# Dressing table that hides a desktop computer

**Who and why**
- A private customer wants one piece of bedroom furniture for make-up, music and everyday computing. Switched off, it must pass for an ordinary wooden dressing table with a mirror.

**Volume, price and maker**
- One a year, built to order.
- Selling price about €4,000, with at most €1,200 for materials and bought parts.
- The maker is a joinery and furniture workshop with the usual saws, planers, presses, router, lathe and spray booth. It buys in metalwork, castings, plastics, glass, upholstery and electronics.

**Must hold or fit**
- Mini-ITX mainboard, 170 × 170 mm; ATX supply, 150 × 140 × 86 mm; 2.5-inch drive
- 19.5-inch monitor, VESA 100, picture 240 × 432 mm when upright
- Wireless keyboard, 320 × 140 mm, and a USB card reader
- Stereo loudspeakers, out of sight from the front
- 230 V mains by a detachable lead; 150 W in use

**Size and mass**
- At most 1,300 wide, 750 deep and 1,500 mm high
- Working surface at 750 mm
- Knee room at least 420 wide and 600 mm high
- At most 45 kg, so that two people can move it

**Loads and safety**
- 30 kg spread on the top, 10 kg in the drawer, 5 kg in each of two cupboards
- No tipping under 200 N down on the open drawer's front
- No tipping backward under a push of a fifth of its weight, whatever is open
- Anything heavy that opens stays where it is let go

**Use**
- No visible computer switch, and no accidental start when the table is used as plain furniture
- One person can reach the computer and its leads with hand tools, without dismantling the table
- Heated bedroom, up to 30 °C, with the seasonal swing in humidity

# The design

## A computer in a dressing table's drawer

The brief fixes the working height, the computer's parts and a 45 kg limit. The cases that worry me are the open drawer, which tips the table forward, and whatever I open for service, which may tip it back.

The computer could stand in a cupboard. Each is 193 mm wide inside, so the board and supply would fit, but they would use up one of the two storage spaces. I lay them flat in the centre drawer instead. With 350 mm of travel, the tray's rear edge stops 2 mm behind the tabletop's front edge, so the board, supply and drive are reached from above once their cover is unscrewed. Two ball slides rated 35 kg a pair carry about 16.5 kg: 6.5 kg of drawer, cover and computer, plus the 10 kg load. The 200 N on the open front makes it 37 kg, past that rating.

The cost is knee room. The supply is 86 mm high, and the drawer's sides run from 590 to 724 mm above the floor. Below them a 50 mm front rail ties the legs. Without it the boxes would be tied only at the back whenever the top is open. The rail's lower edge is at 536 mm, short of the 600 asked.

The open drawer also sets the front feet. On straight legs, which end at the boxes' fronts, the table would tip at about 150 N on the drawer's front, or 80 N with 10 kg in its free front corner. For 200 N the feet must come out by at least (200 − 80) × 0.41 / (373 + 98 + 200) = 0.073 m. I rake the front legs 15 degrees below the boxes, with their grain along the rake. That puts their feet 85 mm further out, still behind the knob. At the waist, half of the 671 N bends each leg with 336 × 0.061 = 20 N m, about 3.4 MPa along the grain, which is low for spruce.

The mainboard has no cover of its own, and a dropped hairpin could short it. An aluminium sheet with 1 mm holes therefore covers the drawer, except for a storage corner of 130 × 75 mm at the right front. Two plywood dividers wall that corner off, so that nothing slides from it under the board.

## Board that moves with the seasons

Most of the table is 18 mm edge-glued spruce, about 0.05 m³ of wood in all. MDF is some 300 kg/m³ heavier: 0.05 × 300 = 15 kg more, or 53 kg instead of 38. Oak would be nearly as heavy and would strain the €1,200. At one a year no mould or die pays, so wood is sawn, routed or turned, flat metal is laser-cut, small pivots are turned, and most of the rest is bought.

Spruce swells across its grain. The box sides stand with grain upright, and the floors and box tops have theirs from side to side, so all of them grow in depth together. I expect about 3 mm a year between the front and rear legs. Each slide is therefore screwed fast to the front leg and through slots to the rear one. Backs and baffles are plywood. So is the tower's face: above its arched opening only 24 mm of height remains, and 7 mm behind, at the glass's rebate, so solid wood with upright grain would split there.

The top is hung at the back and rests on pads 570 mm apart at the middle of the front. If the middle carries all 300 N, the moment is 300 × 0.57 / 8 = 21 N m. Counting only 400 mm of its depth, at the 15 mm left under the keyboard recess, gives 1.4 MPa, which is low for knotty spruce.

## The mirror and the top that tilts

The monitor stands upright behind glass with mirror film, in a tower 356 mm wide and 76 mm deep. I take off its plastic housing and leave its boards under their metal shield. A bent steel plate joins the VESA holes to the tower's sides. The picture clears the arch and the sill by 4 to 5 mm.

The leads behind the drawer also need access. A loose top would mean lifting some 13 kg, tower included, off a live set of cables. I hinge it instead. A 1,000 mm continuous hinge lies under the rear overhang, and the top tilts back 60 degrees with the tower on it.

Its weight turns it with about 130 N × 0.093 m = 12 N m when shut, passes over the hinge at about 30 degrees, and pulls as hard the other way when open. Two slotted stays with nylon friction washers hold it. Each spring presses with 140 N, so at a friction of 0.2 on two faces the pair gives 2 × 2 × 0.2 × 140 = 112 N. The shortest lever is 187 mm, so the brakes hold 21 N m against 12. Lifting takes about 78 N at the front edge.

When the top is shut, the stays' lever is 210 mm, and the brakes and weight alone would let the tower tilt under (12 + 112 × 0.21) / 0.57 = about 62 N at its head. A barrel bolt in each cupboard locks the top. Whether the keeps' 3 × 16 mm screws let the table be lifted by it has to be worked out.

Opening the top moves the table's centre of gravity back by 130 × 186 / 373 = 65 mm. I rake the rear legs 17 degrees, with their grain along the rake. Their feet reach about 170 mm behind the boxes' backs, which adds 373 N × 0.17 m = 63 N m against tipping compared with feet at that line.

## A knob that is also a switch

A push button would show, and a hidden one would have to be found. The drawer's knob turns 35 degrees each way on a 6 mm steel shaft in a brass bush, and a cam behind it works two microswitches. One turn each way could happen by chance, so a small microcontroller on the switch board waits for left, right, left and right within five seconds. Then a transistor closes the mainboard's power contacts. Neither part is in the model yet. Pulling the drawer lands the cam on the bush's collar, so the switches take none of the pull, and a straight pull starts nothing.

## Mains, leads, air and sound

The fused, switched inlet is at the back of the left box and isolates everything. An outlet strip and the amplifier stand inside, behind a screwed hatch. Leads cross to the drawer in a bought folding carrier. Its arms, 261 and 172 mm long, reach 433 mm, and the open drawer asks for 410. The aluminium tray under the board and supply has its own earth wire.

Two 120 mm fans over slotted grilles should move about 45 m³/h between the drawer floor and the vented back. At 150 W the air warms by 150 / (1.2 × 1,005 × 0.0125) = 10 K. The speakers face the knee hole from the boxes' inner sides, each with a chamber behind it that is closed toward the cupboard.

## Putting it together

Legs go on the inner sides first, then each box is glued up around its floor, back, baffle and top. Rails join the boxes, and the doors are hung. The top is built with its tower and hinge, laid on, screwed to the case's back, and fitted to its stays. Then the drawer goes in, and its carrier is bolted from behind. For service I clear the top, draw both bolts and tilt it; the outlet strip needs four hatch screws, and the computer the six of its cover.

## Check against the brief

- **Size:** met, 1,150 wide, 653 deep over the knob and rear feet, 1,356 mm high, within 1,300, 750 and 1,500.
- **Working surface:** met, 750 mm.
- **Knee room:** width met, 480 against 420 mm; height missed, 536 against 600 mm. A flat steel tie over the drawer must replace the front rail, and the drawer's underside and front, now partly lower, must be brought above 600 mm. The tie's stiffness has to be worked out, and so has a new place for the folding carrier, which clears the supply's mains plug by only 3 mm.
- **Mass:** met by estimate, 38 against 45 kg.
- **Top, drawer and cupboard loads:** low stress in the top, and about 0.1 MPa in a cupboard's floor (49 × 0.193 / 8 = 1.2 N m); to be tested. The slides are rated for more than double the drawer's load, but not for the 200 N as well: a pair rated above 37 kg must replace them. The computer leaves only the right front corner of the drawer free, so the 10 kg is a strength rating more than useful storage; the customer has yet to be asked whether that will do.
- **200 N on the open drawer:** met by calculation, without a wall strap. With the 10 kg aboard, the table tips at about (80 × 0.41 + (373 + 98) × 0.085) / (0.41 − 0.085) = 224 N.
- **Backward push:** estimated at 85 N with the top open, against 75 N; to be tested.
- **Stays where let go:** met for the top by calculation, 21 against 12 N m; washer friction, and whether the loaded drawer drifts, to be tested.
- **Hidden switch:** met.
- **Ordinary look when off:** missed. The keyboard and the reader's slots lie open on the top, and need a wooden cover.
- **No accidental start:** met for a straight pull on the drawer, and, once the microcontroller is in, for a twist of its knob to the left and then to the right. Four turns in the right order would still start the computer; whether people who only want the drawer ever make them is to be tried.
- **Computer parts, monitor, keyboard, reader:** met. The drawer, 430 × 117 mm inside, takes the board and the 86 mm supply side by side; the tower, 320 mm inside, the 263 mm panel; a 321 × 141 mm recess the keyboard.
- **Speakers and mains lead:** met; sound to be tested.
- **Service access:** met, but the tilted tower needs about 370 mm free behind the rear feet, so the table must first come away from a wall.
- **150 W at 30 °C:** to be tested, with the drawer's cover on.
- **Humidity:** slotted slides and side galleries allow for it; to be tested over a year.
- **Price:** not costed; parts and labour have to be priced before release. Spruce, bought fittings and the absence of tooling serve it.

The model that follows doesn't have the steel tie, the raised drawer, the stronger slides, the cover for keyboard and reader or the switch's electronics yet. I won't release it for making until all are in it.

design.py (build123d, millimetres) builds the pieces and their assembly, and ends with product, the parts list, where each made piece names the folder of its shop programs. Its other words: bodies: what moves as one, the first standing still; joins: how the copies of a body hold; joints: a tree, each at 0 in the pose drawn; stops: copies that meet at the end of a range; loops: pins that close a linkage; followers: pushed along until they touch; springs: their two ends; cables: drawn only; order: each copy with the way it comes from, and how far; show: about six seconds of the product at work; along: threaded on before the wire is fixed; carries: the load of its use; yearly: how many are made in a year; spec: the ratings, loads, sizes and flows of such a product; drives: what moves each axis. Part 1 of 3:

FILE: design.py
"""Dressing table that hides a computer. +x is the front, +y the right-hand box, z is up."""
import math

from build123d import *


BOARD = 18                                   # edge-glued spruce
LEFT, RIGHT = -1, 1
SIDES = {LEFT: "left", RIGHT: "right"}

# Top
TOP_Z = 750
UNDER_Z = TOP_Z - BOARD
TOP_BACK, TOP_FRONT, TOP_BULGE, TOP_HALF = -8, 448, 492, 575
WAVE_Y, WAVE_R = (362, 240), 110             # where the front starts and ends its step forward
TOP_CORNER_R, TOP_BACK_R, TOP_EDGE_R, TOP_UNDER_R = 45, 12, 8, 4
GALLERY_HALF, GALLERY_H, GALLERY_L, GALLERY_EDGE_R = 560, 120, 372, 5
GALLERY_WAVE = ((145, GALLERY_H), (238, 70), (GALLERY_L, 52))
GALLERY_WAVE_R = (130, 150, 50)
KEYBOARD_AT, KEYBOARD_SIZE, KEYBOARD_R, KEYBOARD_SINK = (326, 22), (140, 320, 9), 10, 3
PORT_AT, PORT_SIZE, PORT_R = (314, -162), (124, 42, 3), 4
PORT_WINDOW_AT, PORT_WINDOW = (304, -155), (56, 16)
READER_H, READER_FLANGE = 17, (62, 22, 2)    # card reader, hung by its flange under the plate
READER_Z = UNDER_Z + 0.5
LEAD_GROOVE, LEAD_GROOVE_END = 5, (112, -115)        # for the reader's lead
LEAD_START = (PORT_WINDOW_AT[0] - PORT_WINDOW[0] / 2, PORT_WINDOW_AT[1])
TAPE = (120, 19, 0.3)                        # keeps the lead in its groove
SCREW_SLOT = (12, 5)
RISER_AT, RISER = (67, -100), (34, 50, 8)    # cable way into the tower, wide enough for a C13 plug

# Tower
PLINTH_D, PLINTH_HALF, PLINTH_R, PLINTH_EDGE_R = 92, 218, 14, 10
TOWER_PLAY = 1                                       # the back slides out sideways, between gallery and cornice
TOWER_X, TOWER_HALF, TOWER_Z, TOWER_TOP = BOARD + TOWER_PLAY, 178, TOP_Z + BOARD, 1300
TOWER_BACK_T, TOWER_SIDE_W, TOWER_EDGE_R = 4, 54, 4
TOWER_H, TOWER_IN = TOWER_TOP - TOWER_Z, TOWER_HALF - BOARD
FACE_X = TOWER_X + TOWER_BACK_T + TOWER_SIDE_W
OPENING_HALF, OPENING_Z, OPENING_R = 141, 818, 25
ARCH_SHOULDER, ARCH_PEAK, ARCH_CUSP, ARCH_R = 1246, (64, 1276), 1264, 40
CORNICE_X, CORNICE_D, CORNICE_HALF, CORNICE_R, CORNICE_EDGE_R = 4, 102, 194, 12, 8
CREST_X, CREST_HALF, CREST_END, CREST_PEAK, CREST_NOTCH, CREST_EDGE_R = 48, 160, 26, (30, 38), 13, 3
CREST_R, CREST_NOTCH_R = 6, 14                       # the cutter rounds the notch
PANE_Z, SCREEN_Z = 1046, 1039
PANE, PANE_ROOM, REBATE, REBATE_R = (316, 490, 3), 2, 8.2, 6.5
SEAL_T, PICTURE = 8, (240, 432)                      # soft foam, squeezed by a third; 19.5 inch, upright
PANEL, SHIELD, VESA = (263, 452, 11), (200, 280, 24), 100    # VESA 100, M4
STRIP = (16, 12, 470)
CROSS_T, CROSS_H, CROSS_FLANGE = 2, 160, 18
CROSS_X = FACE_X - PANEL[2] - SHIELD[2]
TOWER_VENT, TOWER_VENT_Y, TOWER_VENT_Z = (110, 8), 70, (900, 920, 1240, 1260)

# Boxes, legs and rails
BOX_BACK, BOX_FRONT, BOX_IN, BOX_OUT, BOX_Z, CASE_Z = 40, 430, 276, 505, 365, 728
BOX_D, BOX_H, BOX_W = BOX_FRONT - BOX_BACK, CASE_Z - BOX_Z, BOX_OUT - BOX_IN - 2 * BOARD
BOX_Y, FLOOR_Z, CEILING_Z = (BOX_IN + BOX_OUT) / 2, BOX_Z + BOARD, CASE_Z - BOARD
BAFFLE_X = 226                                                       # parts the speaker's chamber from the cupboard
SPEAKER_AT, SPEAKER_CUT, SPEAKER_HOLES = (172, 470), 94, 84          # the speakers play into the knee hole
SPEAKER_FLANGE, MESH = (102, 12, 2), (0.8, 9, 3.5, 6)                # the grille's sheet, height, slot and pitch
WALL_HOLE_AT, WALL_HOLE = (86, 603), 36                              # cable way through side and leg, and a bass port of 50 Hz
GROMMET, GROMMET_L, GROMMET_GRIP = (44, 2, 31), 12, 0.3
INLET_Z, INLET_CUT, INLET_HOLES = 660, (28, 48), 40                  # IEC 60320 C14
HATCH_Z, HATCH, HATCH_WINDOW, HATCH_HOLES = 495, (188, 200, 9), (140, 170, 10), (164, 170)   # to amplifier and outlet strip
LEG_T, LEG_W, LEG_EDGE_R, GLIDE = 36, 48, 6, (40, 30, 4)
LEG_IN = BOX_IN - LEG_T
LEG_KNEE, LEG_KNEE_R, LEG_WAIST, LEG_WAIST_R = 340, 150, 170, 1000
LEG_FRONT, LEG_REAR = (110, 65), (68, 31)           # each edge of a front leg, at the foot and at the waist
FRONT_LEG_X = BOX_FRONT - LEG_W / 2
# The front legs rake forward, so that 200 N on the open drawer can't tip the table; their grain follows the rake
FRONT_RAKE = 15
# The rear legs rake back, so that the open top needs a push of 85 N to tip the table; their grain follows the rake
REAR_HEAD, REAR_FOOT, REAR_RAKE = (BOX_BACK + BOARD, 164), (-130, -88), 17           # back and front edge
REAR_KNEE, REAR_WAIST = ((530, 100), (640, 120)), ((-35, 230), (18, 230))            # height and radius; place
RAIL_H, RAIL_VENT = 180, (100, 12)
RAIL_VENTS = [(-180, 676), *[(y, 700) for y in (-180, 60, 180)], *[(y, z) for y in (-60, 60, 180) for z in (596, 620)]]
FRONT_RAIL_Z, FRONT_RAIL_H, FRONT_RAIL_R, TENON = 536, 50, 5, 24     # on edge, and let into both legs
FILLER_OUT, FILLER_D, FILLER_Z = 285, (22, 48), 545
DOOR_X, DOOR_IN, DOOR_DROP, DOOR_BOW, DOOR_EDGE_R = BOX_FRONT + 2, 288, 38, 5, 5
DOOR_BOW_R, DOOR_CORNER_R = 700, (8, 12)             # outer and inner lower corner
EAR_W, EAR_H, EAR_SLOPE, EAR_R = 22, 50, 10, (12, 8)
DOOR_KNOB = (336, 535)
KNOB_D, KNOB_L, KNOB_NECK, KNOB_FOOT, KNOB_PILOT = 28, 28, 14, 20, 23
PAD = (16, UNDER_Z - CASE_Z)

# Fittings
LEAF = 1.5
LID_HINGE_L, LID_KNUCKLE, LID_PIN, LID_KNUCKLES, LID_RANGE = 1000, 6, 3, 25, 60
LID_AXIS = (BOX_BACK - LID_KNUCKLE / 2, UNDER_Z - LID_KNUCKLE / 2)
LID_LEAF_W, LID_SCREW_AT = 20, 13            # one leaf lies on the case's back, one under the overhang: all screws are in reach with the top shut
BOLT_AT, BOLT_PLATE, BOLT_BARREL, BOLT_D, BOLT_PLAY = (358, 322), (60, 26), 10, 6, 0.2       # a barrel bolt in each cupboard locks the top
BOLT_RISE, BOLT_L, BOLT_THROW, BOLT_STEM = LEAF + BOLT_BARREL / 2, 66, 14, (30, 4, 10)
KEEP, KEEP_T, KEEP_GAP, KEEP_HOLE, KEEP_SLOT = (30, 30, 38), 2, 6, 7, (12, 38, 4)
KEEP_X = BOLT_AT[0] - KEEP_GAP
DOOR_HINGE_Z, DOOR_HINGE_H, DOOR_KNUCKLE, DOOR_LEAF_W = (410, 595), 50, 6, 16
DOOR_AXIS = (DOOR_X - 0.25, BOX_OUT + 3.5)
DOOR_RANGE = 100
CATCH_Z, CATCH, CATCH_HOLES = 600, (20, 14, 46), 32
STAY_PIVOT, STAY_STUD, STAY_Y, STAY_T, STAY_W, STAY_PLAY = (260, 714), (290, 612), 266, 2, 20, 0.2
STAY_PIN, PIN_HEAD, PIN_GRIP, PIN_GROOVE, PIN_END = 6, (10, 2), 4.5, (5, 0.75), 2        # groove for a DIN 6799 clip
CHECK_PIVOT_Y, CHECK_STUD, CHECK_SINK = 438, (375, 410), (20, 3)     # each door's stay hangs under the top of its box, clear of what is stored
PIN_WAY = 12                                                         # its pin is dropped in through that top
POST_D, POST_JOURNAL, POST_THREAD, FENDER = 30, (8, 4.6), 5, (18, 2, 5.5)
BRAKE_SPRING = {"wire": 1.6, "outer": 10, "active_coils": 4, "free_length": 18.5, "fitted_length": 13.5}   # 140 N; the nut sets it
BRACKET_W, BRACKET_FLANGE, BRACKET_DROP = 70, 34, 28
SLIDE_X, SLIDE_Z, SLIDE_L, SLIDE_H, SLIDE_WEB, TRAVEL = 112, 660, 350, 45, 1.8, 350
SLIDE_T = 13                                 # a 12.7 slide takes a gap of 12.7 to 13.5, and is drawn to fill it
LATCH_L, LUG_T, SLIDE_ACCESS = 30, 1.5, 9
SLIDE_SLOT, SLIDE_SINK = (10, 3.8), 1.6      # countersunk slots for a slide's screws in the rear leg
STAGE = TRAVEL / 2                           # the stroke of each of a slide's two stages
CARRIER_Z, CARRIER_ROOM, CARRIER_W, CARRIER_T, CARRIER_PLAY = 670, 42, 16, 1.2, 0.2      # a folding carrier takes the leads to the drawer
CARRIER_OFF, CARRIER_Y, CARRIER_CLEAR = 10, (-62, 198, 28), 22       # its pivots: off the wood; at rail, elbow and drawer; where the webs start
CARRIER_PLATE, CARRIER_HOLES, CARRIER_RIVET, CARRIER_PACK = (20, 74, 1.5), 60, (4, 7, 1), 0.8
CLEAT, CLEAT_SCREW, CLEAT_SQUEEZE = (80, 20, 12), 30, 0.5
CLEAT_WAYS = ((-19, 4), (-11, 4), (-1.5, 7), (9.5, 7), (19, 4))      # place and cable diameter
RAIL_CLEATS, DRAWER_CLEAT = ((-180, WALL_HOLE_AT[1]), (-100, CARRIER_Z), (120, WALL_HOLE_AT[1])), (-10, CARRIER_Z)
LID_CLEAT_AT, LID_CLEAT_L, LID_CLEAT_SCREW, LID_CLEAT_WAYS = (89, -152), 56, 21, ((-11, 7), (0, 7), (10, 4))

# Drawer
FRONT_X, FRONT_HALF, FRONT_TOP, FRONT_EDGE_R = TOP_BULGE - BOARD, LEG_IN - 2, UNDER_Z - 3, 10
BOW = ((FRONT_HALF, 545), (196, 541), (105, 597), (0, 549))
BOW_R = (20, 45, 110, 70)
PLY, FLOOR_T, GROOVE, FIT = 12, 9, 5, 0.2
DRAWER_HALF, DRAWER_Z, DRAWER_TOP, DRAWER_BACK = LEG_IN - SLIDE_T, 590, 724, 128
DRAWER_IN, DECK_Z, INNER_X = DRAWER_HALF - PLY, 607, FRONT_X - PLY
TONGUE_HALF = DRAWER_IN + GROOVE - FIT
LEDGE = (40, 370, 8)                                 # the floor runs on behind the back, under the plugs and their leads
STORE_AT, DIVIDER_T = (326, 134), 6                  # walls of the storage corner; the tray moves 6 forward to come out
COVER_T, COVER_R = 1, 5
FAN, FAN_T, FAN_HOLES, FAN_X, FAN_Y = 120, 25, 105, 382, 72          # 120 mm fan, holes on a 105 square
GRILLE_SLOT, GRILLE_PITCH, GRILLE_SLOTS, GRILLE_D, GUARD_WIRE = 10, 14.5, 7, 116, 1.6
TRAY_T, TRAY_X, TRAY_D, TRAY_Y, TRAY_H = 1, DRAWER_BACK + PLY, 178, (-202, 200), (58, 94)
BACK_VENT, BACK_VENT_Z, BACK_VENT_PITCH, BACK_VENTS = (36, 10), 86, 20, 8
STANDOFF_L = 7
MAIN_AT, MAIN, PCB = (TRAY_X + 3, -195, DECK_Z + STANDOFF_L), 170, 1.6       # mini-ITX
MAIN_HOLES = ((10.2, 6.4), (33, 163.8), (165.1, 6.4), (165.1, 163.8))
IO, IO_FROM_HOLE, IO_Z = (158.8, 44.5), 7.5, 20                              # ATX port opening, from the rear hole beside the slot
IO_Y = MAIN_HOLES[0][1] + IO_FROM_HOLE + IO[0] / 2
PSU_AT, PSU = (TRAY_X + TRAY_T, 40, DECK_Z + TRAY_T), (140, 150, 86)         # ATX supply, its fan downward over a grille
PSU_HOLES, PSU_INLET = ((6, 16), (6, 80), (144, 80), (120, 6)), (116, 25)    # ATX12V screws, from left to right as seen from behind
PSU_FAN = (PSU_AT[0] + PSU[0] / 2, PSU_AT[1] + PSU[1] / 2)
PSU_WINDOW, PSU_WINDOW_Z, TRAY_R, EARTH_AT = (126, 65, 8), 45.5, 5, (215, 8)
SSD_AT, SSD, SSD_HOLES = (404, -174), (100, 70, 7), ((-36, 40.6), 61.7)      # 2.5 inch drive, M3

# Switch behind the drawer's knob
KNOB_Z, KNOB_RANGE = 648, 35
SHAFT_D, SHAFT_PLAY, SHAFT_IN_KNOB, CROSS_PIN = 6, 0.05, 18, 2
PIN_FREE, PIN_WALL = 2.3, 0.4                        # ISO 8752 spring pins, which close to their holes
BUSH_D, BUSH_GLUE, BUSH_FLANGE, BUSH_COLLAR, BUSH_POCKET = 14, 0.1, (20, 2), (14, 3), (10, 9)
BUSH_L = PLY + BOARD + 1                             # it stands proud, so that the wood's thickness can't bind the knob
NYLON_T, END_FLOAT = 1.6, 1                          # a pull on the knob lands the cam on the collar
KNOB_SPRING = {"wire": 1, "outer": 9.4, "active_coils": 4, "free_length": 16, "fitted_length": BUSH_POCKET[1] + END_FLOAT}      # 26 N
CAM_T, CAM_HUB, CAM_ARM, CAM_FINGER, CAM_TAIL = 8, 16, 8, 22, 16
CAM_X = INNER_X - BUSH_FLANGE[1] - BUSH_COLLAR[1] - END_FLOAT - CAM_T
SHAFT_X, KNOB_X = CAM_X - 1, INNER_X + BUSH_L + NYLON_T
SHAFT_L, KNOB_PIN = KNOB_X + SHAFT_IN_KNOB - SHAFT_X, 8
STOP_D, STOP_HOLE, STOP_L, STOP_RADIUS = 4, 4.1, 28, 14      # set in epoxy, and backed by the drawer front
SWITCH_BOARD, SWITCH_BOARD_LOW, SWITCH_NOTCH, SPACER = (88, 58), 2, 9, (6, 3)
SWITCH_BOARD_HOLES, SWITCH_BOARD_HOLE = ((-39, 8), (39, 8), (-39, 54), (39, 54)), 4      # large, to centre the switches on the cam
SWITCH, SWITCH_PINS, SWITCH_PIN_HOLE = (10.2, 19.8, 6.4), ((13.7, -4.4), (13.7, 2.9), (13.7, 11.7)), 1.2
SWITCH_TRIP = 1.5                                    # the lever trips this far from the body, give or take 0.8
SWITCH_PLUG, CORE_PITCH = (20, 52), 2.5              # JST XH, three pins
LEVER_HINGE, LEVER_L, LEVER_FREE, LEVER_OVER = (0.6, 11), 14.5, 15, 4        # the cam takes its tip 1 past the trip
FINGER_AT = (CAM_FINGER * math.sin(math.radians(KNOB_RANGE)), CAM_FINGER * math.cos(math.radians(KNOB_RANGE)))
FINGER_TO_HINGE = (CAM_ARM / 2 + LEVER_HINGE[0] - LEVER_HINGE[1] * math.sin(math.radians(LEVER_OVER))) / math.cos(math.radians(LEVER_OVER))
PRESS_AT = (FINGER_AT[0] + FINGER_TO_HINGE - LEVER_HINGE[0], FINGER_AT[1])

# Mains and sound in the left box
OUTLET_AT, OUTLET, OUTLET_PITCH, OUTLET_HOLES = (112, -BOX_Y), (50, 146, 40), 46, 164
AMP_AT, AMP, AMP_HOLES = (185, -BOX_Y), (64, 110, 36), 128

# Wood screws: pilot and clearance drills
DRILLS = {2.9: (2, 3.2), 3: (2, 3.2), 3.5: (2.4, 3.8), 4: (2.7, 4.3), 4.2: (2.8, 4.5), 5: (3.3, 5.5)}
DOWEL, DOWEL_IN_FACE, DOWEL_IN_EDGE = 8, 12, 18

X, Y, Z = Vector(1, 0, 0), Vector(0, 1, 0), Vector(0, 0, 1)
UP, DOWN = (Align.CENTER, Align.CENTER, Align.MIN), (Align.CENTER, Align.CENTER, Align.MAX)


def facing(way, x, y, z):
    """A fastener's place: its head looks this way."""
    return Location(Plane((x, y, z), z_dir=way))


def sideways(x, y, z):
    """A board that stands from back to front; its thickness runs to the left."""
    return Location(Plane((x, y, z), x_dir=X, z_dir=-Y))


def across(x, y, z):
    """A board that stands from left to right; its thickness runs to the front."""
    return Location(Plane((x, y, z), x_dir=Y, z_dir=X))


def both(*values):
    return [s * v for v in values for s in SIDES]


def turned(point, centre, degrees):
    a, u, v = math.radians(degrees), point[0] - centre[0], point[1] - centre[1]
    return centre[0] + u * math.cos(a) - v * math.sin(a), centre[1] + u * math.sin(a) + v * math.cos(a)


# Where the pieces stand
TOP_HOME = Pos(0, 0, UNDER_Z)
REAR_GALLERY_HOME = across(0, 0, TOP_Z)
SIDE_GALLERY_HOME = {s: sideways(0, s * (GALLERY_HALF - BOARD / 2) + BOARD / 2, TOP_Z) for s in SIDES}
PLINTH_HOME, CORNICE_HOME = Pos(TOWER_X, 0, TOP_Z), Pos(CORNICE_X, 0, TOWER_TOP)
CREST_HOME = across(CREST_X, 0, TOWER_TOP + BOARD)
FACE_HOME, TOWER_BACK_HOME = across(FACE_X, 0, TOWER_Z), across(TOWER_X, 0, TOWER_Z)
TOWER_SIDE_HOME = {s: sideways(TOWER_X + TOWER_BACK_T, s * (TOWER_HALF - BOARD / 2) + BOARD / 2, TOWER_Z) for s in SIDES}
STRIP_HOME = {s: Location(Plane((FACE_X - STRIP[0] / 2, s * TOWER_IN, PANE_Z), x_dir=Z, z_dir=-s * Y)) for s in SIDES}
MONITOR_HOME = Location(Plane((FACE_X, 0, SCREEN_Z), x_dir=-Y, z_dir=-X))
CROSS_HOME = MONITOR_HOME * Pos(0, 0, PANEL[2] + SHIELD[2])
PORT_HOME = Pos(*PORT_AT, TOP_Z - PORT_SIZE[2])
OUTER_HOME = {s: sideways(BOX_BACK, s * (BOX_OUT - BOARD / 2) + BOARD / 2, BOX_Z) for s in SIDES}
INNER_HOME = {s: sideways(BOX_BACK, s * (BOX_IN + BOARD / 2) + BOARD / 2, BOX_Z) for s in SIDES}
FLOOR_HOME = {s: Pos(BOX_BACK, s * BOX_Y, BOX_Z) for s in SIDES}
BOX_TOP_HOME = {s: Pos(BOX_BACK + BOARD, s * BOX_Y, CEILING_Z) for s in SIDES}
BACK_HOME = {s: across(BOX_BACK, s * BOX_Y, FLOOR_Z) for s in SIDES}
HATCH_HOME = across(BOX_BACK - HATCH[2], -BOX_Y, HATCH_Z)
BAFFLE_HOME = {s: across(BAFFLE_X, s * BOX_Y, FLOOR_Z) for s in SIDES}
FRONT_LEG_HOME = {s: sideways(FRONT_LEG_X, s * (BOX_IN - LEG_T / 2) + LEG_T / 2, 0) * Rot(0, 0, FRONT_RAKE) for s in SIDES}
REAR_LEG_HOME = {s: sideways(0, s * (BOX_IN - LEG_T / 2) + LEG_T / 2, 0) * Rot(0, 0, -REAR_RAKE) for s in SIDES}
REAR_RAIL_HOME, FRONT_RAIL_HOME = across(BOX_BACK, 0, CASE_Z - RAIL_H), across(FRONT_LEG_X - BOARD / 2, 0, FRONT_RAIL_Z)
FILLER_HOME = {s: Pos(BOX_FRONT, s * LEG_IN, FILLER_Z) for s in SIDES}
DOOR_HOME = {s: across(DOOR_X, s * BOX_OUT, BOX_Z) for s in SIDES}
FRONT_HOME, INNER_FRONT_HOME = across(FRONT_X, 0, KNOB_Z), across(INNER_X, 0, DRAWER_Z)
DRAWER_BACK_HOME, DECK_HOME = across(DRAWER_BACK, 0, DECK_Z), Pos(DRAWER_BACK, 0, DECK_Z - FLOOR_T)
DRAWER_SIDE_HOME = {s: sideways(SLIDE_X, s * (DRAWER_HALF - PLY / 2) + PLY / 2, DRAWER_Z) for s in SIDES}
TRAY_HOME, MAIN_HOME, PSU_HOME = Pos(TRAY_X, 0, DECK_Z), Pos(*MAIN_AT), Pos(*PSU_AT)
LONG_DIVIDER_HOME = sideways(STORE_AT[0], STORE_AT[1] + DIVIDER_T, DECK_Z)
SHORT_DIVIDER_HOME = across(STORE_AT[0], STORE_AT[1] + DIVIDER_T, DECK_Z)
COVER_HOME = Pos(DRAWER_BACK, 0, DRAWER_TOP)
SWITCH_BOARD_HOME = Location(Plane((INNER_X - SPACER[1], 0, KNOB_Z), x_dir=-Y, z_dir=-X))
SWITCH_ON_BOARD = {LEFT: Pos(PRESS_AT[0], PRESS_AT[1], PCB), RIGHT: Pos(-PRESS_AT[0], PRESS_AT[1], PCB) * Rot(0, 0, 180)}
SWITCH_HOME = {s: SWITCH_BOARD_HOME * SWITCH_ON_BOARD[s] for s in SIDES}
LEVER_HOME = {s: SWITCH_HOME[s] * Pos(*LEVER_HINGE, SWITCH[2] / 2) * Rot(0, 0, -LEVER_FREE) for s in SIDES}
FAN_HOME = {s: Pos(FAN_X, s * FAN_Y, DECK_Z) for s in SIDES}
SLIDE_HOME = {s: Location(Plane((SLIDE_X, s * LEG_IN, SLIDE_Z), x_dir=X, z_dir=-s * Y)) for s in SIDES}
LID_HINGE_HOME = Pos(LID_AXIS[0], 0, LID_AXIS[1])
CASE_LEAF_HOME, TOP_LEAF_HOME = LID_HINGE_HOME * Rot(0, 90, 0), LID_HINGE_HOME * Rot(0, 0, 180)
BOLT_HOME = {s: Location(Plane((BOLT_AT[0], s * BOLT_AT[1], CEILING_Z), x_dir=X, z_dir=-Z)) for s in SIDES}
KEEP_HOME = {s: Location(Plane((KEEP_X, s * BOLT_AT[1], UNDER_Z), x_dir=X, z_dir=-Z)) for s in SIDES}
DOOR_HINGE_HOME = {s: [Location(Plane((DOOR_AXIS[0], s * DOOR_AXIS[1], z), x_dir=-s * Y, z_dir=X)) for z in DOOR_HINGE_Z] for s in SIDES}
CATCH_HOME = {s: Location(Plane((DOOR_X - LEAF - CATCH[0] / 2, s * (BOX_IN + BOARD), CATCH_Z), x_dir=X, z_dir=s * Y)) for s in SIDES}
STAY_WAY = Vector(STAY_STUD[0] - STAY_PIVOT[0], 0, STAY_STUD[1] - STAY_PIVOT[1])
STAY_OPEN = math.dist(turned(STAY_PIVOT, LID_AXIS, LID_RANGE), STAY_STUD)
STAY_ARM_HOME = {s: Location(Plane((STAY_PIVOT[0], s * STAY_Y, STAY_PIVOT[1]), x_dir=STAY_WAY, z_dir=-s * Y)) for s in SIDES}
STAY_BRACKET_HOME = {s: Pos(STAY_PIVOT[0], s * STAY_Y, UNDER_Z) * Rot(0, 0, 90 - 90 * s) for s in SIDES}
POST_L = BOX_IN - STAY_Y - NYLON_T
STAY_POST_HOME = {s: Location(Plane((STAY_STUD[0], s * BOX_IN, STAY_STUD[1]), x_dir=X, z_dir=-s * Y)) for s in SIDES}
PIVOT_DROP = UNDER_Z - STAY_PIVOT[1]
CHECK_PIVOT, CHECK_Z = (DOOR_X - PIVOT_DROP, CHECK_PIVOT_Y), CEILING_Z - POST_L - NYLON_T
CHECK_WAY = {s: Vector(CHECK_STUD[0] - CHECK_PIVOT[0], s * (CHECK_STUD[1] - CHECK_PIVOT[1]), 0) for s in SIDES}
CHECK_OPEN = math.dist(turned(CHECK_PIVOT, DOOR_AXIS, DOOR_RANGE), CHECK_STUD)
CHECK_ARM_HOME = {s: Location(Plane((CHECK_PIVOT[0], s * CHECK_PIVOT[1], CHECK_Z), x_dir=CHECK_WAY[s], z_dir=-Z)) for s in SIDES}
CHECK_BRACKET_HOME = {s: Location(Plane((DOOR_X, s * CHECK_PIVOT[1], CHECK_Z), x_dir=Y, z_dir=X)) for s in SIDES}
CHECK_POST_HOME = {s: facing(-Z, CHECK_STUD[0], s * CHECK_STUD[1], CEILING_Z) for s in SIDES}
POSTS = [*STAY_POST_HOME.values(), *CHECK_POST_HOME.values()]
CLEAT_HOME = [*[Location(Plane((BOX_BACK + BOARD, *spot), x_dir=Z, z_dir=X)) for spot in RAIL_CLEATS],
              Location(Plane((DRAWER_BACK, *DRAWER_CLEAT), x_dir=Z, z_dir=-X))]
CARRIER_X = (BOX_BACK + BOARD + CARRIER_OFF, (BOX_BACK + BOARD + DRAWER_BACK) / 2, DRAWER_BACK - CARRIER_OFF)
CARRIER_ROOT, CARRIER_ELBOW, CARRIER_END = [Vector(x, y, CARRIER_Z) for x, y in zip(CARRIER_X, CARRIER_Y)]
CARRIER_R = CARRIER_X[1] - CARRIER_X[0]              # of the leads' turn at the elbow
RAIL_BRACKET_HOME, DRAWER_BRACKET_HOME = Pos(CARRIER_ROOT), Pos(CARRIER_END) * Rot(0, 0, 180)
LID_CLEAT_HOME = Location(Plane((*LID_CLEAT_AT, UNDER_Z), x_dir=X, z_dir=-Z))
LEAD_WAY = Vector(LEAD_GROOVE_END) - Vector(LEAD_START)
TAPE_HOME = Location(Plane(Vector(*LEAD_START, UNDER_Z) + 0.45 * LEAD_WAY, x_dir=LEAD_WAY, z_dir=-Z))
EARTH_HOME = Pos(*EARTH_AT, DECK_Z)
SPEAKER_HOME = {s: Location(Plane((SPEAKER_AT[0], s * BOX_IN, SPEAKER_AT[1]), x_dir=-s * X, z_dir=-s * Y)) for s in SIDES}
GROMMET_HOME = {s: [facing(way * s * Y, WALL_HOLE_AT[0], s * y, WALL_HOLE_AT[1]) for way, y in ((-1, LEG_IN), (1, BOX_IN + BOARD))] for s in SIDES}
INLET_HOME = Location(Plane((BOX_BACK, -BOX_Y, INLET_Z), x_dir=-Y, z_dir=-X))
OUTLET_HOME, AMP_HOME = Pos(*OUTLET_AT, FLOOR_Z), Pos(*AMP_AT, FLOOR_Z)

# Dowels, at the plane of each joint, looking into the edge
MID = BOARD / 2
BOX_JOINTS = {"floor": [(x, BOX_Z + MID) for x in (80, 235, 390)],
              "back": [(BOX_BACK + MID, z) for z in (430, 560, 690)],
              "baffle": [(BAFFLE_X + MID, z) for z in (430, 680)],
              "top": [(x, CEILING_Z + MID) for x in (90, 235, 390)]}
INNER_DOWELS = {(s, k): [facing(s * Y, x, s * (BOX_IN + BOARD), z) for x, z in at] for s in SIDES for k, at in BOX_JOINTS.items()}
OUTER_DOWELS = {(s, k): [facing(-s * Y, x, s * (BOX_OUT - BOARD), z) for x, z in at] for s in SIDES for k, at in BOX_JOINTS.items()}
FILLER_DOWELS = {s: [facing(X, BOX_FRONT, s * (BOX_IN - LEG_T / 2), z) for z in (610, 700)] for s in SIDES}
FACE_DOWELS = {s: [facing(-X, FACE_X, s * (TOWER_HALF - MID), z) for z in (850, 1010, 1240)] for s in SIDES}
TOWER_PEGS = (TOWER_X + 19, FACE_X - 15)
CORNICE_DOWELS = {s: [facing(-Z, x, s * (TOWER_HALF - MID), TOWER_TOP) for x in TOWER_PEGS] for s in SIDES}
CREST_DOWELS = [facing(Z, CREST_X + MID, y, TOWER_TOP + BOARD) for y in both(85)]

# Screws, at their heads
LID_SCREW_Y = both(50, 150, 250, 350, 450)
LID_CASE_SCREWS = [facing(-X, BOX_BACK - LEAF, y, LID_AXIS[1] - LID_SCREW_AT) for y in LID_SCREW_Y]
LID_TOP_SCREWS = [facing(-Z, LID_AXIS[0] - LID_SCREW_AT, y, UNDER_Z - LEAF) for y in LID_SCREW_Y]
BOLT_SCREWS = {s: [BOLT_HOME[s] * Pos(u, v, LEAF) for u in (10, BOLT_PLATE[0] - 8) for v in both(9)] for s in SIDES}
KEEP_SCREWS = {s: [KEEP_HOME[s] * Pos(-14, v, KEEP_T) for v in both(9)] for s in SIDES}
HINGE_HOLES = [(DOOR_AXIS[1] - BOX_OUT + MID, v) for v in (-17, 0, 17)]
HINGE_SIDE_SCREWS = {s: [h * Pos(u, v, -0.25) for h in DOOR_HINGE_HOME[s] for u, v in HINGE_HOLES] for s in SIDES}
HINGE_DOOR_SCREWS = {s: [h * Pos(u, v, 0.25) * Rot(180, 0, 0) for h in DOOR_HINGE_HOME[s] for u, v in HINGE_HOLES] for s in SIDES}
STRIKE_SCREWS = {s: [facing(-X, DOOR_X - LEAF, s * (BOX_IN + BOARD + CATCH[1] / 2), CATCH_Z)] for s in SIDES}
CATCH_SCREWS = {s: [CATCH_HOME[s] * Pos(-3, v, 3) for v in both(CATCH_HOLES / 2)] for s in SIDES}
KNOB_SCREWS = {s: [facing(-X, DOOR_X, s * DOOR_KNOB[0], DOOR_KNOB[1])] for s in SIDES}
LEG_SCREW_AT = [*[(FRONT_LEG_X, z) for z in (405, 500, 636)], (74, 470), (98, 550), (124, 695)]
LEG_SCREWS = {s: [facing(s * Y, x, s * (BOX_IN + BOARD), z) for x, z in LEG_SCREW_AT] for s in SIDES}
RAIL_SCREWS = [facing(-X, BOX_BACK, y, z) for y in both(BOX_IN - LEG_T / 2) for z in (566, 696)]
SLIDE_LEG_X = [x + u - SLIDE_X for x in (135, FRONT_LEG_X) for u in both(12)]
SLIDE_DRAWER_X = (45, 135, 230, 320)
SLIDE_LEG_SCREWS = {s: [SLIDE_HOME[s] * Pos(u, 0, SLIDE_WEB) for u in SLIDE_LEG_X] for s in SIDES}
SLIDE_DRAWER_SCREWS = {s: [SLIDE_HOME[s] * Pos(u, 0, SLIDE_T - SLIDE_WEB) * Rot(180, 0, 0) for u in SLIDE_DRAWER_X] for s in SIDES}
BRACKET_HOLES = [Pos(u, -9, -STAY_T) * Rot(180, 0, 0) for u in (-26, 0, 26)]
BRACKET_SCREWS = {s: [STAY_BRACKET_HOME[s] * p for p in BRACKET_HOLES] for s in SIDES}
CHECK_SCREWS = {s: [CHECK_BRACKET_HOME[s] * p for p in BRACKET_HOLES] for s in SIDES}
POST_BOLTS = [p * Pos(0, 0, sunk - BOARD - FENDER[1]) * Rot(180, 0, 0) for p, sunk in zip(POSTS, (0, 0, CHECK_SINK[1], CHECK_SINK[1]))]
STAY_BOLTS, CHECK_BOLTS = POST_BOLTS[:2], POST_BOLTS[2:]
LID_CLEAT_SCREWS = [LID_CLEAT_HOME * Pos(u, 0, CLEAT[2]) for u in both(LID_CLEAT_SCREW)]
SPEAKER_SCREWS = {s: [SPEAKER_HOME[s] * Pos(u, v, SPEAKER_FLANGE[2] + MESH[0]) for u in both(SPEAKER_HOLES / 2) for v in both(SPEAKER_HOLES / 2)] for s in SIDES}
HATCH_SCREWS = [HATCH_HOME * Pos(u, v) * Rot(180, 0, 0) for u in both(HATCH_HOLES[0] / 2) for v in both(HATCH_HOLES[1] / 2)]
CARRIER_WASHERS = [facing(-X, BOX_BACK, CARRIER_Y[0], CARRIER_Z + v) for v in both(CARRIER_HOLES / 2)]
CARRIER_BOLTS = [p * Pos(0, 0, 0.8) for p in CARRIER_WASHERS]
CARRIER_SCREWS = [facing(-X, DRAWER_BACK - CARRIER_PLATE[2], CARRIER_Y[2], CARRIER_Z + v) for v in both(CARRIER_HOLES / 2)]
INLET_SCREWS = [INLET_HOME * Pos(u, 0, 3) for u in both(INLET_HOLES / 2)]
MAINS_SCREWS = [*[OUTLET_HOME * Pos(0, v, 3) for v in both(OUTLET_HOLES / 2)], *[AMP_HOME * Pos(0, v, 3) for v in both(AMP_HOLES / 2)]]
CLEAT_SCREWS = [[h * Pos(u, 0, CLEAT[2]) for u in both(CLEAT_SCREW)] for h in CLEAT_HOME]
RAIL_CLEAT_SCREWS, DRAWER_CLEAT_SCREWS = [p for pair in CLEAT_SCREWS[:-1] for p in pair], CLEAT_SCREWS[-1]
REAR_GALLERY_SCREWS = [facing(-Z, MID, y, UNDER_Z) for y in both(100, 300, 490)]
SIDE_GALLERY_SCREWS = [facing(-Z, x, y, UNDER_Z) for y in both(GALLERY_HALF - MID) for x in (40, 160)]
SLOT_WASHERS = [facing(-Z, 310, y, UNDER_Z) for y in both(GALLERY_HALF - MID)]      # in slots: the top swells across its grain
SLOT_SCREWS = [p * Pos(0, 0, 1) for p in SLOT_WASHERS]
TOWER_SCREWS = [facing(-Z, x, y, UNDER_Z) for y in both(TOWER_HALF - MID) for x in TOWER_PEGS]
TOWER_BACK_SCREWS = [facing(-X, TOWER_X, y, z) for y in both(TOWER_HALF - MID) for z in (890, 1140, 1260)]
STRIP_SCREWS = {s: [STRIP_HOME[s] * Pos(u, 0, STRIP[1]) for u in both(150)] for s in SIDES}
CROSS_SCREWS = {s: [facing(-s * Y, CROSS_X - 10.5, s * (TOWER_IN - CROSS_T), SCREEN_Z + v) for v in both(50)] for s in SIDES}
VESA_SCREWS = [CROSS_HOME * Pos(u, v, CROSS_T) for u in both(VESA / 2) for v in both(VESA / 2)]
PORT_SCREWS = [PORT_HOME * Pos(u, -10, PORT_SIZE[2]) for u in both(PORT_SIZE[0] / 2 - 9)]
FRONT_SCREWS = [facing(-X, INNER_X, y, z) for y in both(170) for z in (630, 695)]
COVER_SIDE_SCREWS = {s: [facing(Z, x, s * (DRAWER_HALF - PLY / 2), DRAWER_TOP + COVER_T) for x in (160, 300)] for s in SIDES}
COVER_FRONT_SCREWS = [facing(Z, INNER_X + PLY / 2, y, DRAWER_TOP + COVER_T) for y in both(110)]
COVER_SCREWS = [*COVER_SIDE_SCREWS[LEFT], *COVER_SIDE_SCREWS[RIGHT], *COVER_FRONT_SCREWS]
TRAY_BOLTS = [Pos(x, y, DECK_Z + TRAY_T) for x, y in ((165, -110), (295, -110), (165, 8), (300, 170))]
FAN_BOLTS = [FAN_HOME[s] * Pos(u, v, -FLOOR_T - 0.8) * Rot(180, 0, 0) for s in SIDES for u in both(FAN_HOLES / 2) for v in both(FAN_HOLES / 2)]
SSD_BOLTS = [facing(-Z, SSD_AT[0] + u, SSD_AT[1] + v, DECK_Z - FLOOR_T) for u in SSD_HOLES[0] for v in both(SSD_HOLES[1] / 2)]
STANDOFFS = [MAIN_HOME * Pos(u, v, -STANDOFF_L) for u, v in MAIN_HOLES]
PSU_BOLTS = [facing(-X, TRAY_X, PSU_AT[1] + PSU[1] - u, PSU_AT[2] + v) for u, v in PSU_HOLES]
BOARD_SCREWS = [SWITCH_BOARD_HOME * Pos(u, v, PCB) for u, v in SWITCH_BOARD_HOLES]
STOP_ANGLE = math.radians(KNOB_RANGE) + math.asin((CAM_ARM + STOP_D) / 2 / STOP_RADIUS)
STOP_PINS = [facing(-X, FRONT_X, s * STOP_RADIUS * math.sin(STOP_ANGLE), KNOB_Z - STOP_RADIUS * math.cos(STOP_ANGLE)) for s in SIDES]


def within(home, places):
    """Fasteners' places as the piece that stands at home sees them."""
    return [home.inverse() * p for p in places]


def holes(home, places, d, depth):
    with Locations(*within(home, places)):
        Hole(d / 2, depth)


def pilots(home, places, d, length):
    holes(home, places, DRILLS[d][0], length)


def countersinks(home, places, d, depth):
    with Locations(*within(home, places)):
        CounterSinkHole(DRILLS[d][1] / 2, d, depth + 1, counter_sink_angle=90)


def dowel_holes(home, places, depth):
    holes(home, places, DOWEL, depth + 1)


def flat(groups):
    return [p for group in groups for p in group]


def outline(*corners):
    """A polygon; a third number is the radius of that corner."""
    with BuildSketch() as shape:
        with BuildLine():
            Polyline(*[c[:2] for c in corners], close=True)
        make_face()
        for c in corners:
            if len(c) == 3:
                fillet(shape.vertices().sort_by_distance((c[0], c[1], 0))[0], c[2])
    return shape.sketch


def symmetric(*half):
    """The corners of a right half, and those of the left half after them."""
    return [*half, *[(-c[0], *c[1:]) for c in reversed(half) if c[0]]]


def rim(part, end):
    """The outer edges of the lower (0) or upper (-1) face."""
    return part.faces().filter_by(Axis.Z).group_by(Axis.Z)[end].sort_by(SortBy.AREA)[-1].outer_wire().edges()


# ---- Top and galleries

def make_top():
    half = [(TOP_BACK, TOP_HALF, TOP_BACK_R), (TOP_FRONT, TOP_HALF, TOP_CORNER_R), (TOP_FRONT, WAVE_Y[0], WAVE_R), (TOP_BULGE, WAVE_Y[1], WAVE_R)]
    with BuildPart() as top:
        extrude(outline(*[(x, -y, r) for x, y, r in half], *reversed(half)), BOARD, dir=Z)
        fillet(rim(top, -1), TOP_EDGE_R)
        fillet(rim(top, 0), TOP_UNDER_R)
        with BuildSketch(Plane.XY.offset(BOARD)):
            with Locations(KEYBOARD_AT):
                RectangleRounded(KEYBOARD_SIZE[0] + 1, KEYBOARD_SIZE[1] + 1, KEYBOARD_R + 0.5)
        extrude(amount=-KEYBOARD_SINK, mode=Mode.SUBTRACT)
        with BuildSketch(Plane.XY.offset(BOARD)):
            with Locations(PORT_AT):
                RectangleRounded(PORT_SIZE[0] + 2 * FIT, PORT_SIZE[1] + 2 * FIT, PORT_R)
        extrude(amount=-PORT_SIZE[2], mode=Mode.SUBTRACT)
        with BuildSketch(Plane.XY.offset(BOARD)):
            with Locations(PORT_WINDOW_AT):
                RectangleRounded(READER_FLANGE[0] + 1, READER_FLANGE[1] + 1, 4)
        extrude(amount=-PORT_SIZE[2] - READER_FLANGE[2], mode=Mode.SUBTRACT)
        with BuildSketch():
            SlotArc(Edge.make_line(Vector(LEAD_START) - 3 * LEAD_WAY.normalized(), LEAD_GROOVE_END), LEAD_GROOVE)
        extrude(amount=LEAD_GROOVE, mode=Mode.SUBTRACT)
        with BuildSketch():
            with Locations(RISER_AT):
                RectangleRounded(*RISER)
            with Locations(*[(p.position.X, p.position.Y) for p in SLOT_WASHERS]):
                SlotOverall(*SCREW_SLOT)
            with Locations(PORT_WINDOW_AT):
                RectangleRounded(*PORT_WINDOW, 3)
        extrude(amount=BOARD, mode=Mode.SUBTRACT)
        countersinks(TOP_HOME, REAR_GALLERY_SCREWS + SIDE_GALLERY_SCREWS, 4, BOARD)
        countersinks(TOP_HOME, TOWER_SCREWS, 5, BOARD)
        pilots(TOP_HOME, LID_TOP_SCREWS + flat(KEEP_SCREWS.values()), 3, 16)
        pilots(TOP_HOME, flat(BRACKET_SCREWS.values()), 3.5, 16)
        pilots(TOP_HOME, LID_CLEAT_SCREWS, 3.5, 25)
        pilots(TOP_HOME, PORT_SCREWS, 3, 12)
    return top.part


def make_rear_gallery():
    with BuildPart() as gallery:
        Box(2 * (GALLERY_HALF - BOARD), GALLERY_H, BOARD, align=(Align.CENTER, Align.MIN, Align.MIN))
        fillet(gallery.edges().filter_by(Axis.X).group_by(Axis.Y)[-1], GALLERY_EDGE_R)
        pilots(REAR_GALLERY_HOME, REAR_GALLERY_SCREWS, 4, 45)
    return gallery.part


def make_side_gallery():
    wave = [(*p, r) for p, r in zip(GALLERY_WAVE, GALLERY_WAVE_R)]
    with BuildPart() as gallery:
        extrude(outline((0, 0), (GALLERY_L, 0), *reversed(wave), (0, GALLERY_H)), BOARD, dir=Z)
        fillet([e for e in rim(gallery, 0) + rim(gallery, -1) if e.center().X > 1 and e.center().Y > 1], GALLERY_EDGE_R)
        pilots(SIDE_GALLERY_HOME[LEFT], SIDE_GALLERY_SCREWS, 4, 45)
        pilots(SIDE_GALLERY_HOME[LEFT], SLOT_SCREWS, 4.2, 38)
    return gallery.part


def make_port_plate():
    with BuildPart() as plate:
        with BuildSketch():
            RectangleRounded(*PORT_SIZE[:2], PORT_R)
            with Locations((PORT_WINDOW_AT[0] - PORT_AT[0], PORT_WINDOW_AT[1] - PORT_AT[1])):
                RectangleRounded(*PORT_WINDOW, 3, mode=Mode.SUBTRACT)
        extrude(amount=PORT_SIZE[2])
        countersinks(PORT_HOME, PORT_SCREWS, 3, PORT_SIZE[2])
    return plate.part


# ---- Tower

def make_plinth():
    with BuildPart() as plinth:
        extrude(outline((0, -PLINTH_HALF), (PLINTH_D, -PLINTH_HALF, PLINTH_R), (PLINTH_D, PLINTH_HALF, PLINTH_R), (0, PLINTH_HALF)), BOARD, dir=Z)
        fillet([e for e in rim(plinth, -1) if e.center().X > 1], PLINTH_EDGE_R)
        with BuildSketch():
            with Locations((RISER_AT[0] - TOWER_X, RISER_AT[1])):
                RectangleRounded(*RISER)
        extrude(amount=BOARD, mode=Mode.SUBTRACT)
        holes(PLINTH_HOME, TOWER_SCREWS, DRILLS[5][1], 3 * BOARD)
    return plinth.part


def make_tower_face():
    """Of plywood: a solid board, held between the sides, would split above the arch."""
    sill, shoulder, cusp = OPENING_Z - TOWER_Z, ARCH_SHOULDER - TOWER_Z, ARCH_CUSP - TOWER_Z
    with BuildPart() as face:
        Box(2 * TOWER_HALF, TOWER_H, BOARD, align=(Align.CENTER, Align.MIN, Align.MIN))
        fillet(rim(face, -1).filter_by(Axis.Y), TOWER_EDGE_R)
        with BuildSketch() as opening:
            with BuildLine():
                Polyline((0, sill), (OPENING_HALF, sill), (OPENING_HALF, shoulder))
                ThreePointArc((OPENING_HALF, shoulder), (ARCH_PEAK[0], ARCH_PEAK[1] - TOWER_Z), (0, cusp))
                mirror(about=Plane.YZ)
            make_face()
            corners = opening.vertices().filter_by(lambda v: abs(v.X) > 1).group_by(Axis.Y)
            fillet(corners[0], OPENING_R)
            fillet(opening.vertices().filter_by(lambda v: abs(v.X) > 1).group_by(Axis.Y)[-1], ARCH_R)
            fillet(opening.vertices().sort_by_distance((0, cusp, 0))[0], OPENING_R)
        extrude(amount=BOARD, mode=Mode.SUBTRACT)
        fillet(face.faces().sort_by(Axis.Z)[-1].inner_wires()[0].edges(), TOWER_EDGE_R)
        with BuildSketch():
            with Locations((0, PANE_Z - TOWER_Z)):
                RectangleRounded(PANE[0] + 2 * PANE_ROOM, PANE[1] + 2 * PANE_ROOM, REBATE_R)
        extrude(amount=REBATE, mode=Mode.SUBTRACT)
        dowel_holes(FACE_HOME, flat(FACE_DOWELS.values()), DOWEL_IN_FACE)
    return face.part


def make_left_tower_side():
    home = TOWER_SIDE_HOME[LEFT]
    with BuildPart() as side:
        Box(TOWER_SIDE_W, TOWER_H, BOARD, align=Align.MIN)
        dowel_holes(home, FACE_DOWELS[LEFT] + CORNICE_DOWELS[LEFT], DOWEL_IN_EDGE)
        pilots(home, TOWER_SCREWS, 5, 80)
        pilots(home, TOWER_BACK_SCREWS, 3, 20)
        pilots(home, STRIP_SCREWS[LEFT], 3, 25)
        pilots(home, CROSS_SCREWS[LEFT], 2.9, 16)
    return side.part


def other_hand(board, thickness=BOARD):
    with BuildPart() as twin:
        add(mirror(board, Plane.XY.offset(thickness / 2), mode=Mode.PRIVATE))
    return twin.part


def make_right_tower_side():
    return other_hand(make_left_tower_side())


def make_tower_back():
    with BuildPart() as back:
        with BuildSketch():
            Rectangle(2 * TOWER_HALF, TOWER_H - TOWER_PLAY, align=(Align.CENTER, Align.MIN))
            with Locations(*[(y, z - TOWER_Z) for y in both(TOWER_VENT_Y) for z in TOWER_VENT_Z]):
                SlotOverall(*TOWER_VENT, mode=Mode.SUBTRACT)
        extrude(amount=TOWER_BACK_T)
        countersinks(TOWER_BACK_HOME, TOWER_BACK_SCREWS, 3, TOWER_BACK_T)
    return back.part


def make_cornice():
    with BuildPart() as cornice:
        with BuildSketch():
            RectangleRounded(CORNICE_D, 2 * CORNICE_HALF, CORNICE_R, align=(Align.MIN, Align.CENTER))
        extrude(amount=BOARD)
        fillet(rim(cornice, 0) + rim(cornice, -1), CORNICE_EDGE_R)
        dowel_holes(CORNICE_HOME, flat(CORNICE_DOWELS.values()) + CREST_DOWELS, DOWEL_IN_FACE)
    return cornice.part


def make_crest():
    with BuildPart() as crest:
        extrude(outline(*symmetric((CREST_HALF, 0), (CREST_HALF, CREST_END, CREST_R), (*CREST_PEAK, CREST_R), (0, CREST_NOTCH, CREST_NOTCH_R))), BOARD, dir=Z)
        fillet([e for e in rim(crest, -1) if e.center().Y > 1], CREST_EDGE_R)
        dowel_holes(CREST_HOME, CREST_DOWELS, DOWEL_IN_EDGE)
    return crest.part


def make_light_seal():
    with BuildPart() as seal:
        with BuildSketch():
            RectangleRounded(PANE[0] + 2 * PANE_ROOM, PANE[1] + 2 * PANE_ROOM, REBATE_R)
            with Locations((0, SCREEN_Z - PANE_Z)):
                RectangleRounded(PICTURE[0] + 2, PICTURE[1] + 2, 2, mode=Mode.SUBTRACT)
        extrude(amount=SEAL_T)
    return seal.part


def make_glass_strip():
    with BuildPart() as strip:
        Box(STRIP[2], STRIP[0], STRIP[1], align=UP)
        countersinks(STRIP_HOME[LEFT], STRIP_SCREWS[LEFT], 3, STRIP[1])
    return strip.part


def make_cross_plate():
    with BuildPart() as plate:
        section = outline(*symmetric((TOWER_IN, 0, 2 * CROSS_T), (TOWER_IN, CROSS_FLANGE), (TOWER_IN - CROSS_T, CROSS_FLANGE),
                                     (TOWER_IN - CROSS_T, CROSS_T, CROSS_T)))
        extrude(Plane.XZ * section, CROSS_H / 2, both=True)
        holes(CROSS_HOME, VESA_SCREWS, 4.5, 5)
        holes(CROSS_HOME, flat(CROSS_SCREWS.values()), 3.4, 5)
    return plate.part


# ---- Case

def make_left_outer_side():
    home = OUTER_HOME[LEFT]
    with BuildPart() as side:
        Box(BOX_D, BOX_H, BOARD, align=Align.MIN)
        dowel_holes(home, flat(OUTER_DOWELS[LEFT, k] for k in BOX_JOINTS), DOWEL_IN_FACE)
        pilots(home, HINGE_SIDE_SCREWS[LEFT], 3, 20)
    return side.part


def make_right_outer_side():
    return other_hand(make_left_outer_side())


def make_left_inner_side():
    home = INNER_HOME[LEFT]
    with BuildPart() as side:
        Box(BOX_D, BOX_H, BOARD, align=Align.MIN)
        holes(home, GROMMET_HOME[LEFT][1:], WALL_HOLE, BOARD)
        holes(home, [SPEAKER_HOME[LEFT]], SPEAKER_CUT, BOARD)
        dowel_holes(home, flat(INNER_DOWELS[LEFT, k] for k in BOX_JOINTS), DOWEL_IN_FACE)
        countersinks(home, LEG_SCREWS[LEFT], 4, BOARD)
        pilots(home, CATCH_SCREWS[LEFT], 2.9, 16)
        pilots(home, SPEAKER_SCREWS[LEFT], 3.5, 16)
        holes(home, STAY_BOLTS, POST_THREAD + 0.2, 2 * BOARD)
    return side.part


def make_right_inner_side():
    return other_hand(make_left_inner_side())


def box_floor(s, screws):
    with BuildPart() as floor:
        Box(BOX_D, BOX_W, BOARD, align=(Align.MIN, Align.CENTER, Align.MIN))
        dowel_holes(FLOOR_HOME[s], INNER_DOWELS[s, "floor"] + OUTER_DOWELS[s, "floor"], DOWEL_IN_EDGE)
        if screws:
            pilots(FLOOR_HOME[s], screws, 3.5, 16)
    return floor.part


def make_left_floor():
    return box_floor(LEFT, MAINS_SCREWS)


def make_right_floor():
    return box_floor(RIGHT, [])


def box_top(s):
    """It closes the speaker's chamber, stiffens the box, and carries the door's stay and the top's bolt."""
    home = BOX_TOP_HOME[s]
    with BuildPart() as board:
        with BuildSketch():
            Rectangle(BOX_D - BOARD, BOX_W, align=(Align.MIN, Align.CENTER))
            with Locations((KEEP_X - KEEP_T / 2 - BOX_BACK - BOARD, s * (BOLT_AT[1] - BOX_Y))):
                RectangleRounded(*KEEP_SLOT, mode=Mode.SUBTRACT)
            with Locations((CHECK_PIVOT[0] - BOX_BACK - BOARD, s * (CHECK_PIVOT[1] - BOX_Y))):
                Circle(PIN_WAY / 2, mode=Mode.SUBTRACT)
        extrude(amount=BOARD)
        with Locations((CHECK_STUD[0] - BOX_BACK - BOARD, s * (CHECK_STUD[1] - BOX_Y), BOARD)):
            CounterBoreHole((POST_THREAD + 0.2) / 2, CHECK_SINK[0] / 2, CHECK_SINK[1])
        dowel_holes(home, INNER_DOWELS[s, "top"] + OUTER_DOWELS[s, "top"], DOWEL_IN_EDGE)
        pilots(home, BOLT_SCREWS[s], 3, 16)
    return board.part


def make_left_box_top():
    return box_top(LEFT)


def make_right_box_top():
    return box_top(RIGHT)

def box_back(s):
    with BuildPart() as back:
        Box(BOX_W, CASE_Z - FLOOR_Z, BOARD, align=(Align.CENTER, Align.MIN, Align.MIN))
        dowel_holes(BACK_HOME[s], INNER_DOWELS[s, "back"] + OUTER_DOWELS[s, "back"], DOWEL_IN_EDGE)
        pilots(BACK_HOME[s], LID_CASE_SCREWS, 3, 16)
    return back.part


def make_left_back():
    with BuildPart() as back:
        add(box_back(LEFT))
        with BuildSketch():
            with Locations((0, INLET_Z - FLOOR_Z)):
                RectangleRounded(*INLET_CUT, 4.5)
            with Locations((0, HATCH_Z - FLOOR_Z)):
                RectangleRounded(*HATCH_WINDOW)
        extrude(amount=BOARD, mode=Mode.SUBTRACT)
        pilots(BACK_HOME[LEFT], INLET_SCREWS, 2.9, 16)
        pilots(BACK_HOME[LEFT], HATCH_SCREWS, 3, 20)
    return back.part


def make_right_back():
    return box_back(RIGHT)


def make_hatch():
    with BuildPart() as hatch:
        with BuildSketch():
            RectangleRounded(*HATCH[:2], HATCH_WINDOW[2])
        extrude(amount=HATCH[2])
        countersinks(HATCH_HOME, HATCH_SCREWS, 3, HATCH[2])
    return hatch.part


def make_baffle():
    with BuildPart() as baffle:
        Box(BOX_W, CEILING_Z - FLOOR_Z, BOARD, align=(Align.CENTER, Align.MIN, Align.MIN))
        dowel_holes(BAFFLE_HOME[LEFT], INNER_DOWELS[LEFT, "baffle"] + OUTER_DOWELS[LEFT, "baffle"], DOWEL_IN_EDGE)
    return baffle.part


def leg_blank(home, shape):
    """Its long edges are rounded."""
    with BuildPart() as leg:
        extrude(shape, LEG_T, dir=Z)
        fillet([e for e in rim(leg, 0) + rim(leg, -1) if GLIDE[2] + 1 < (home * Pos(e.center())).position.Z < CASE_Z - 1], LEG_EDGE_R)
    return leg.part


def make_left_front_leg():
    """Straight along the box, and below it raked forward and slightly waisted."""
    home = FRONT_LEG_HOME[LEFT]
    front, back = [[(u * LEG_W / 2, CASE_Z), (u * LEG_W / 2, LEG_KNEE, LEG_KNEE_R), (waist, LEG_WAIST, LEG_WAIST_R), (foot, GLIDE[2])]
                   for u, (foot, waist) in ((1, LEG_FRONT), (-1, LEG_REAR))]
    with BuildPart() as leg:
        add(leg_blank(home, Rot(0, 0, -FRONT_RAKE) * outline(*front, *reversed(back))))
        with BuildSketch():
            with Locations(Rot(0, 0, -FRONT_RAKE) * Pos(0, FRONT_RAIL_Z + FRONT_RAIL_H / 2)):
                RectangleRounded(BOARD + FIT, FRONT_RAIL_H + FIT, FRONT_RAIL_R)
        extrude(amount=TENON, mode=Mode.SUBTRACT)
        pilots(home, LEG_SCREWS[LEFT], 4, 45)
        pilots(home, SLIDE_LEG_SCREWS[LEFT], 3.5, 25)
        dowel_holes(home, FILLER_DOWELS[LEFT], DOWEL_IN_FACE)
    return leg.part


def make_right_front_leg():
    return other_hand(make_left_front_leg(), LEG_T)


def make_left_rear_leg():
    """Its wide head carries the slide's rear end, and has the cable way."""
    home = REAR_LEG_HOME[LEFT]
    back, front = [[(head, CASE_Z), (head, *knee), (*waist, LEG_WAIST_R), (foot, GLIDE[2])]
                   for head, knee, waist, foot in zip(REAR_HEAD, REAR_KNEE, REAR_WAIST, REAR_FOOT)]
    with BuildPart() as leg:
        add(leg_blank(home, Rot(0, 0, REAR_RAKE) * outline(*front, *reversed(back))))
        holes(home, GROMMET_HOME[LEFT][:1], WALL_HOLE, LEG_T)
        pilots(home, LEG_SCREWS[LEFT] + RAIL_SCREWS, 4, 45)
        pilots(home, SLIDE_LEG_SCREWS[LEFT], 3.5, 25)
    return leg.part


def make_right_rear_leg():
    return other_hand(make_left_rear_leg(), LEG_T)


def make_rear_rail():
    with BuildPart() as rail:
        with BuildSketch():
            Rectangle(2 * BOX_IN, RAIL_H, align=(Align.CENTER, Align.MIN))
            with Locations(*[(y, z - CASE_Z + RAIL_H) for y, z in RAIL_VENTS]):
                SlotOverall(*RAIL_VENT, mode=Mode.SUBTRACT)
        extrude(amount=BOARD)
        countersinks(REAR_RAIL_HOME, RAIL_SCREWS, 4, BOARD)
        holes(REAR_RAIL_HOME, CARRIER_WASHERS, 4.5, BOARD)
        pilots(REAR_RAIL_HOME, LID_CASE_SCREWS, 3, 16)
        pilots(REAR_RAIL_HOME, RAIL_CLEAT_SCREWS, 3.5, 25)
    return rail.part


def make_front_rail():
    """Its ends are tenons of the whole section, and stop on the floors of their mortises."""
    with BuildPart() as rail:
        Box(2 * (LEG_IN + TENON), FRONT_RAIL_H, BOARD, align=(Align.CENTER, Align.MIN, Align.MIN))
        fillet(rail.edges().filter_by(Axis.X), FRONT_RAIL_R)
    return rail.part


def filler_section(s):
    return [(0, 0), (FILLER_D[1], 0), (FILLER_D[0], s * (FILLER_OUT - LEG_IN)), (0, s * (FILLER_OUT - LEG_IN))]


def make_left_filler():
    with BuildPart() as filler:
        extrude(outline(*filler_section(LEFT)), CASE_Z - FILLER_Z, dir=Z)
        dowel_holes(FILLER_HOME[LEFT], FILLER_DOWELS[LEFT], DOWEL_IN_EDGE)
    return filler.part


def make_right_filler():
    with BuildPart() as filler:
        add(mirror(make_left_filler(), Plane.XZ, mode=Mode.PRIVATE))
    return filler.part
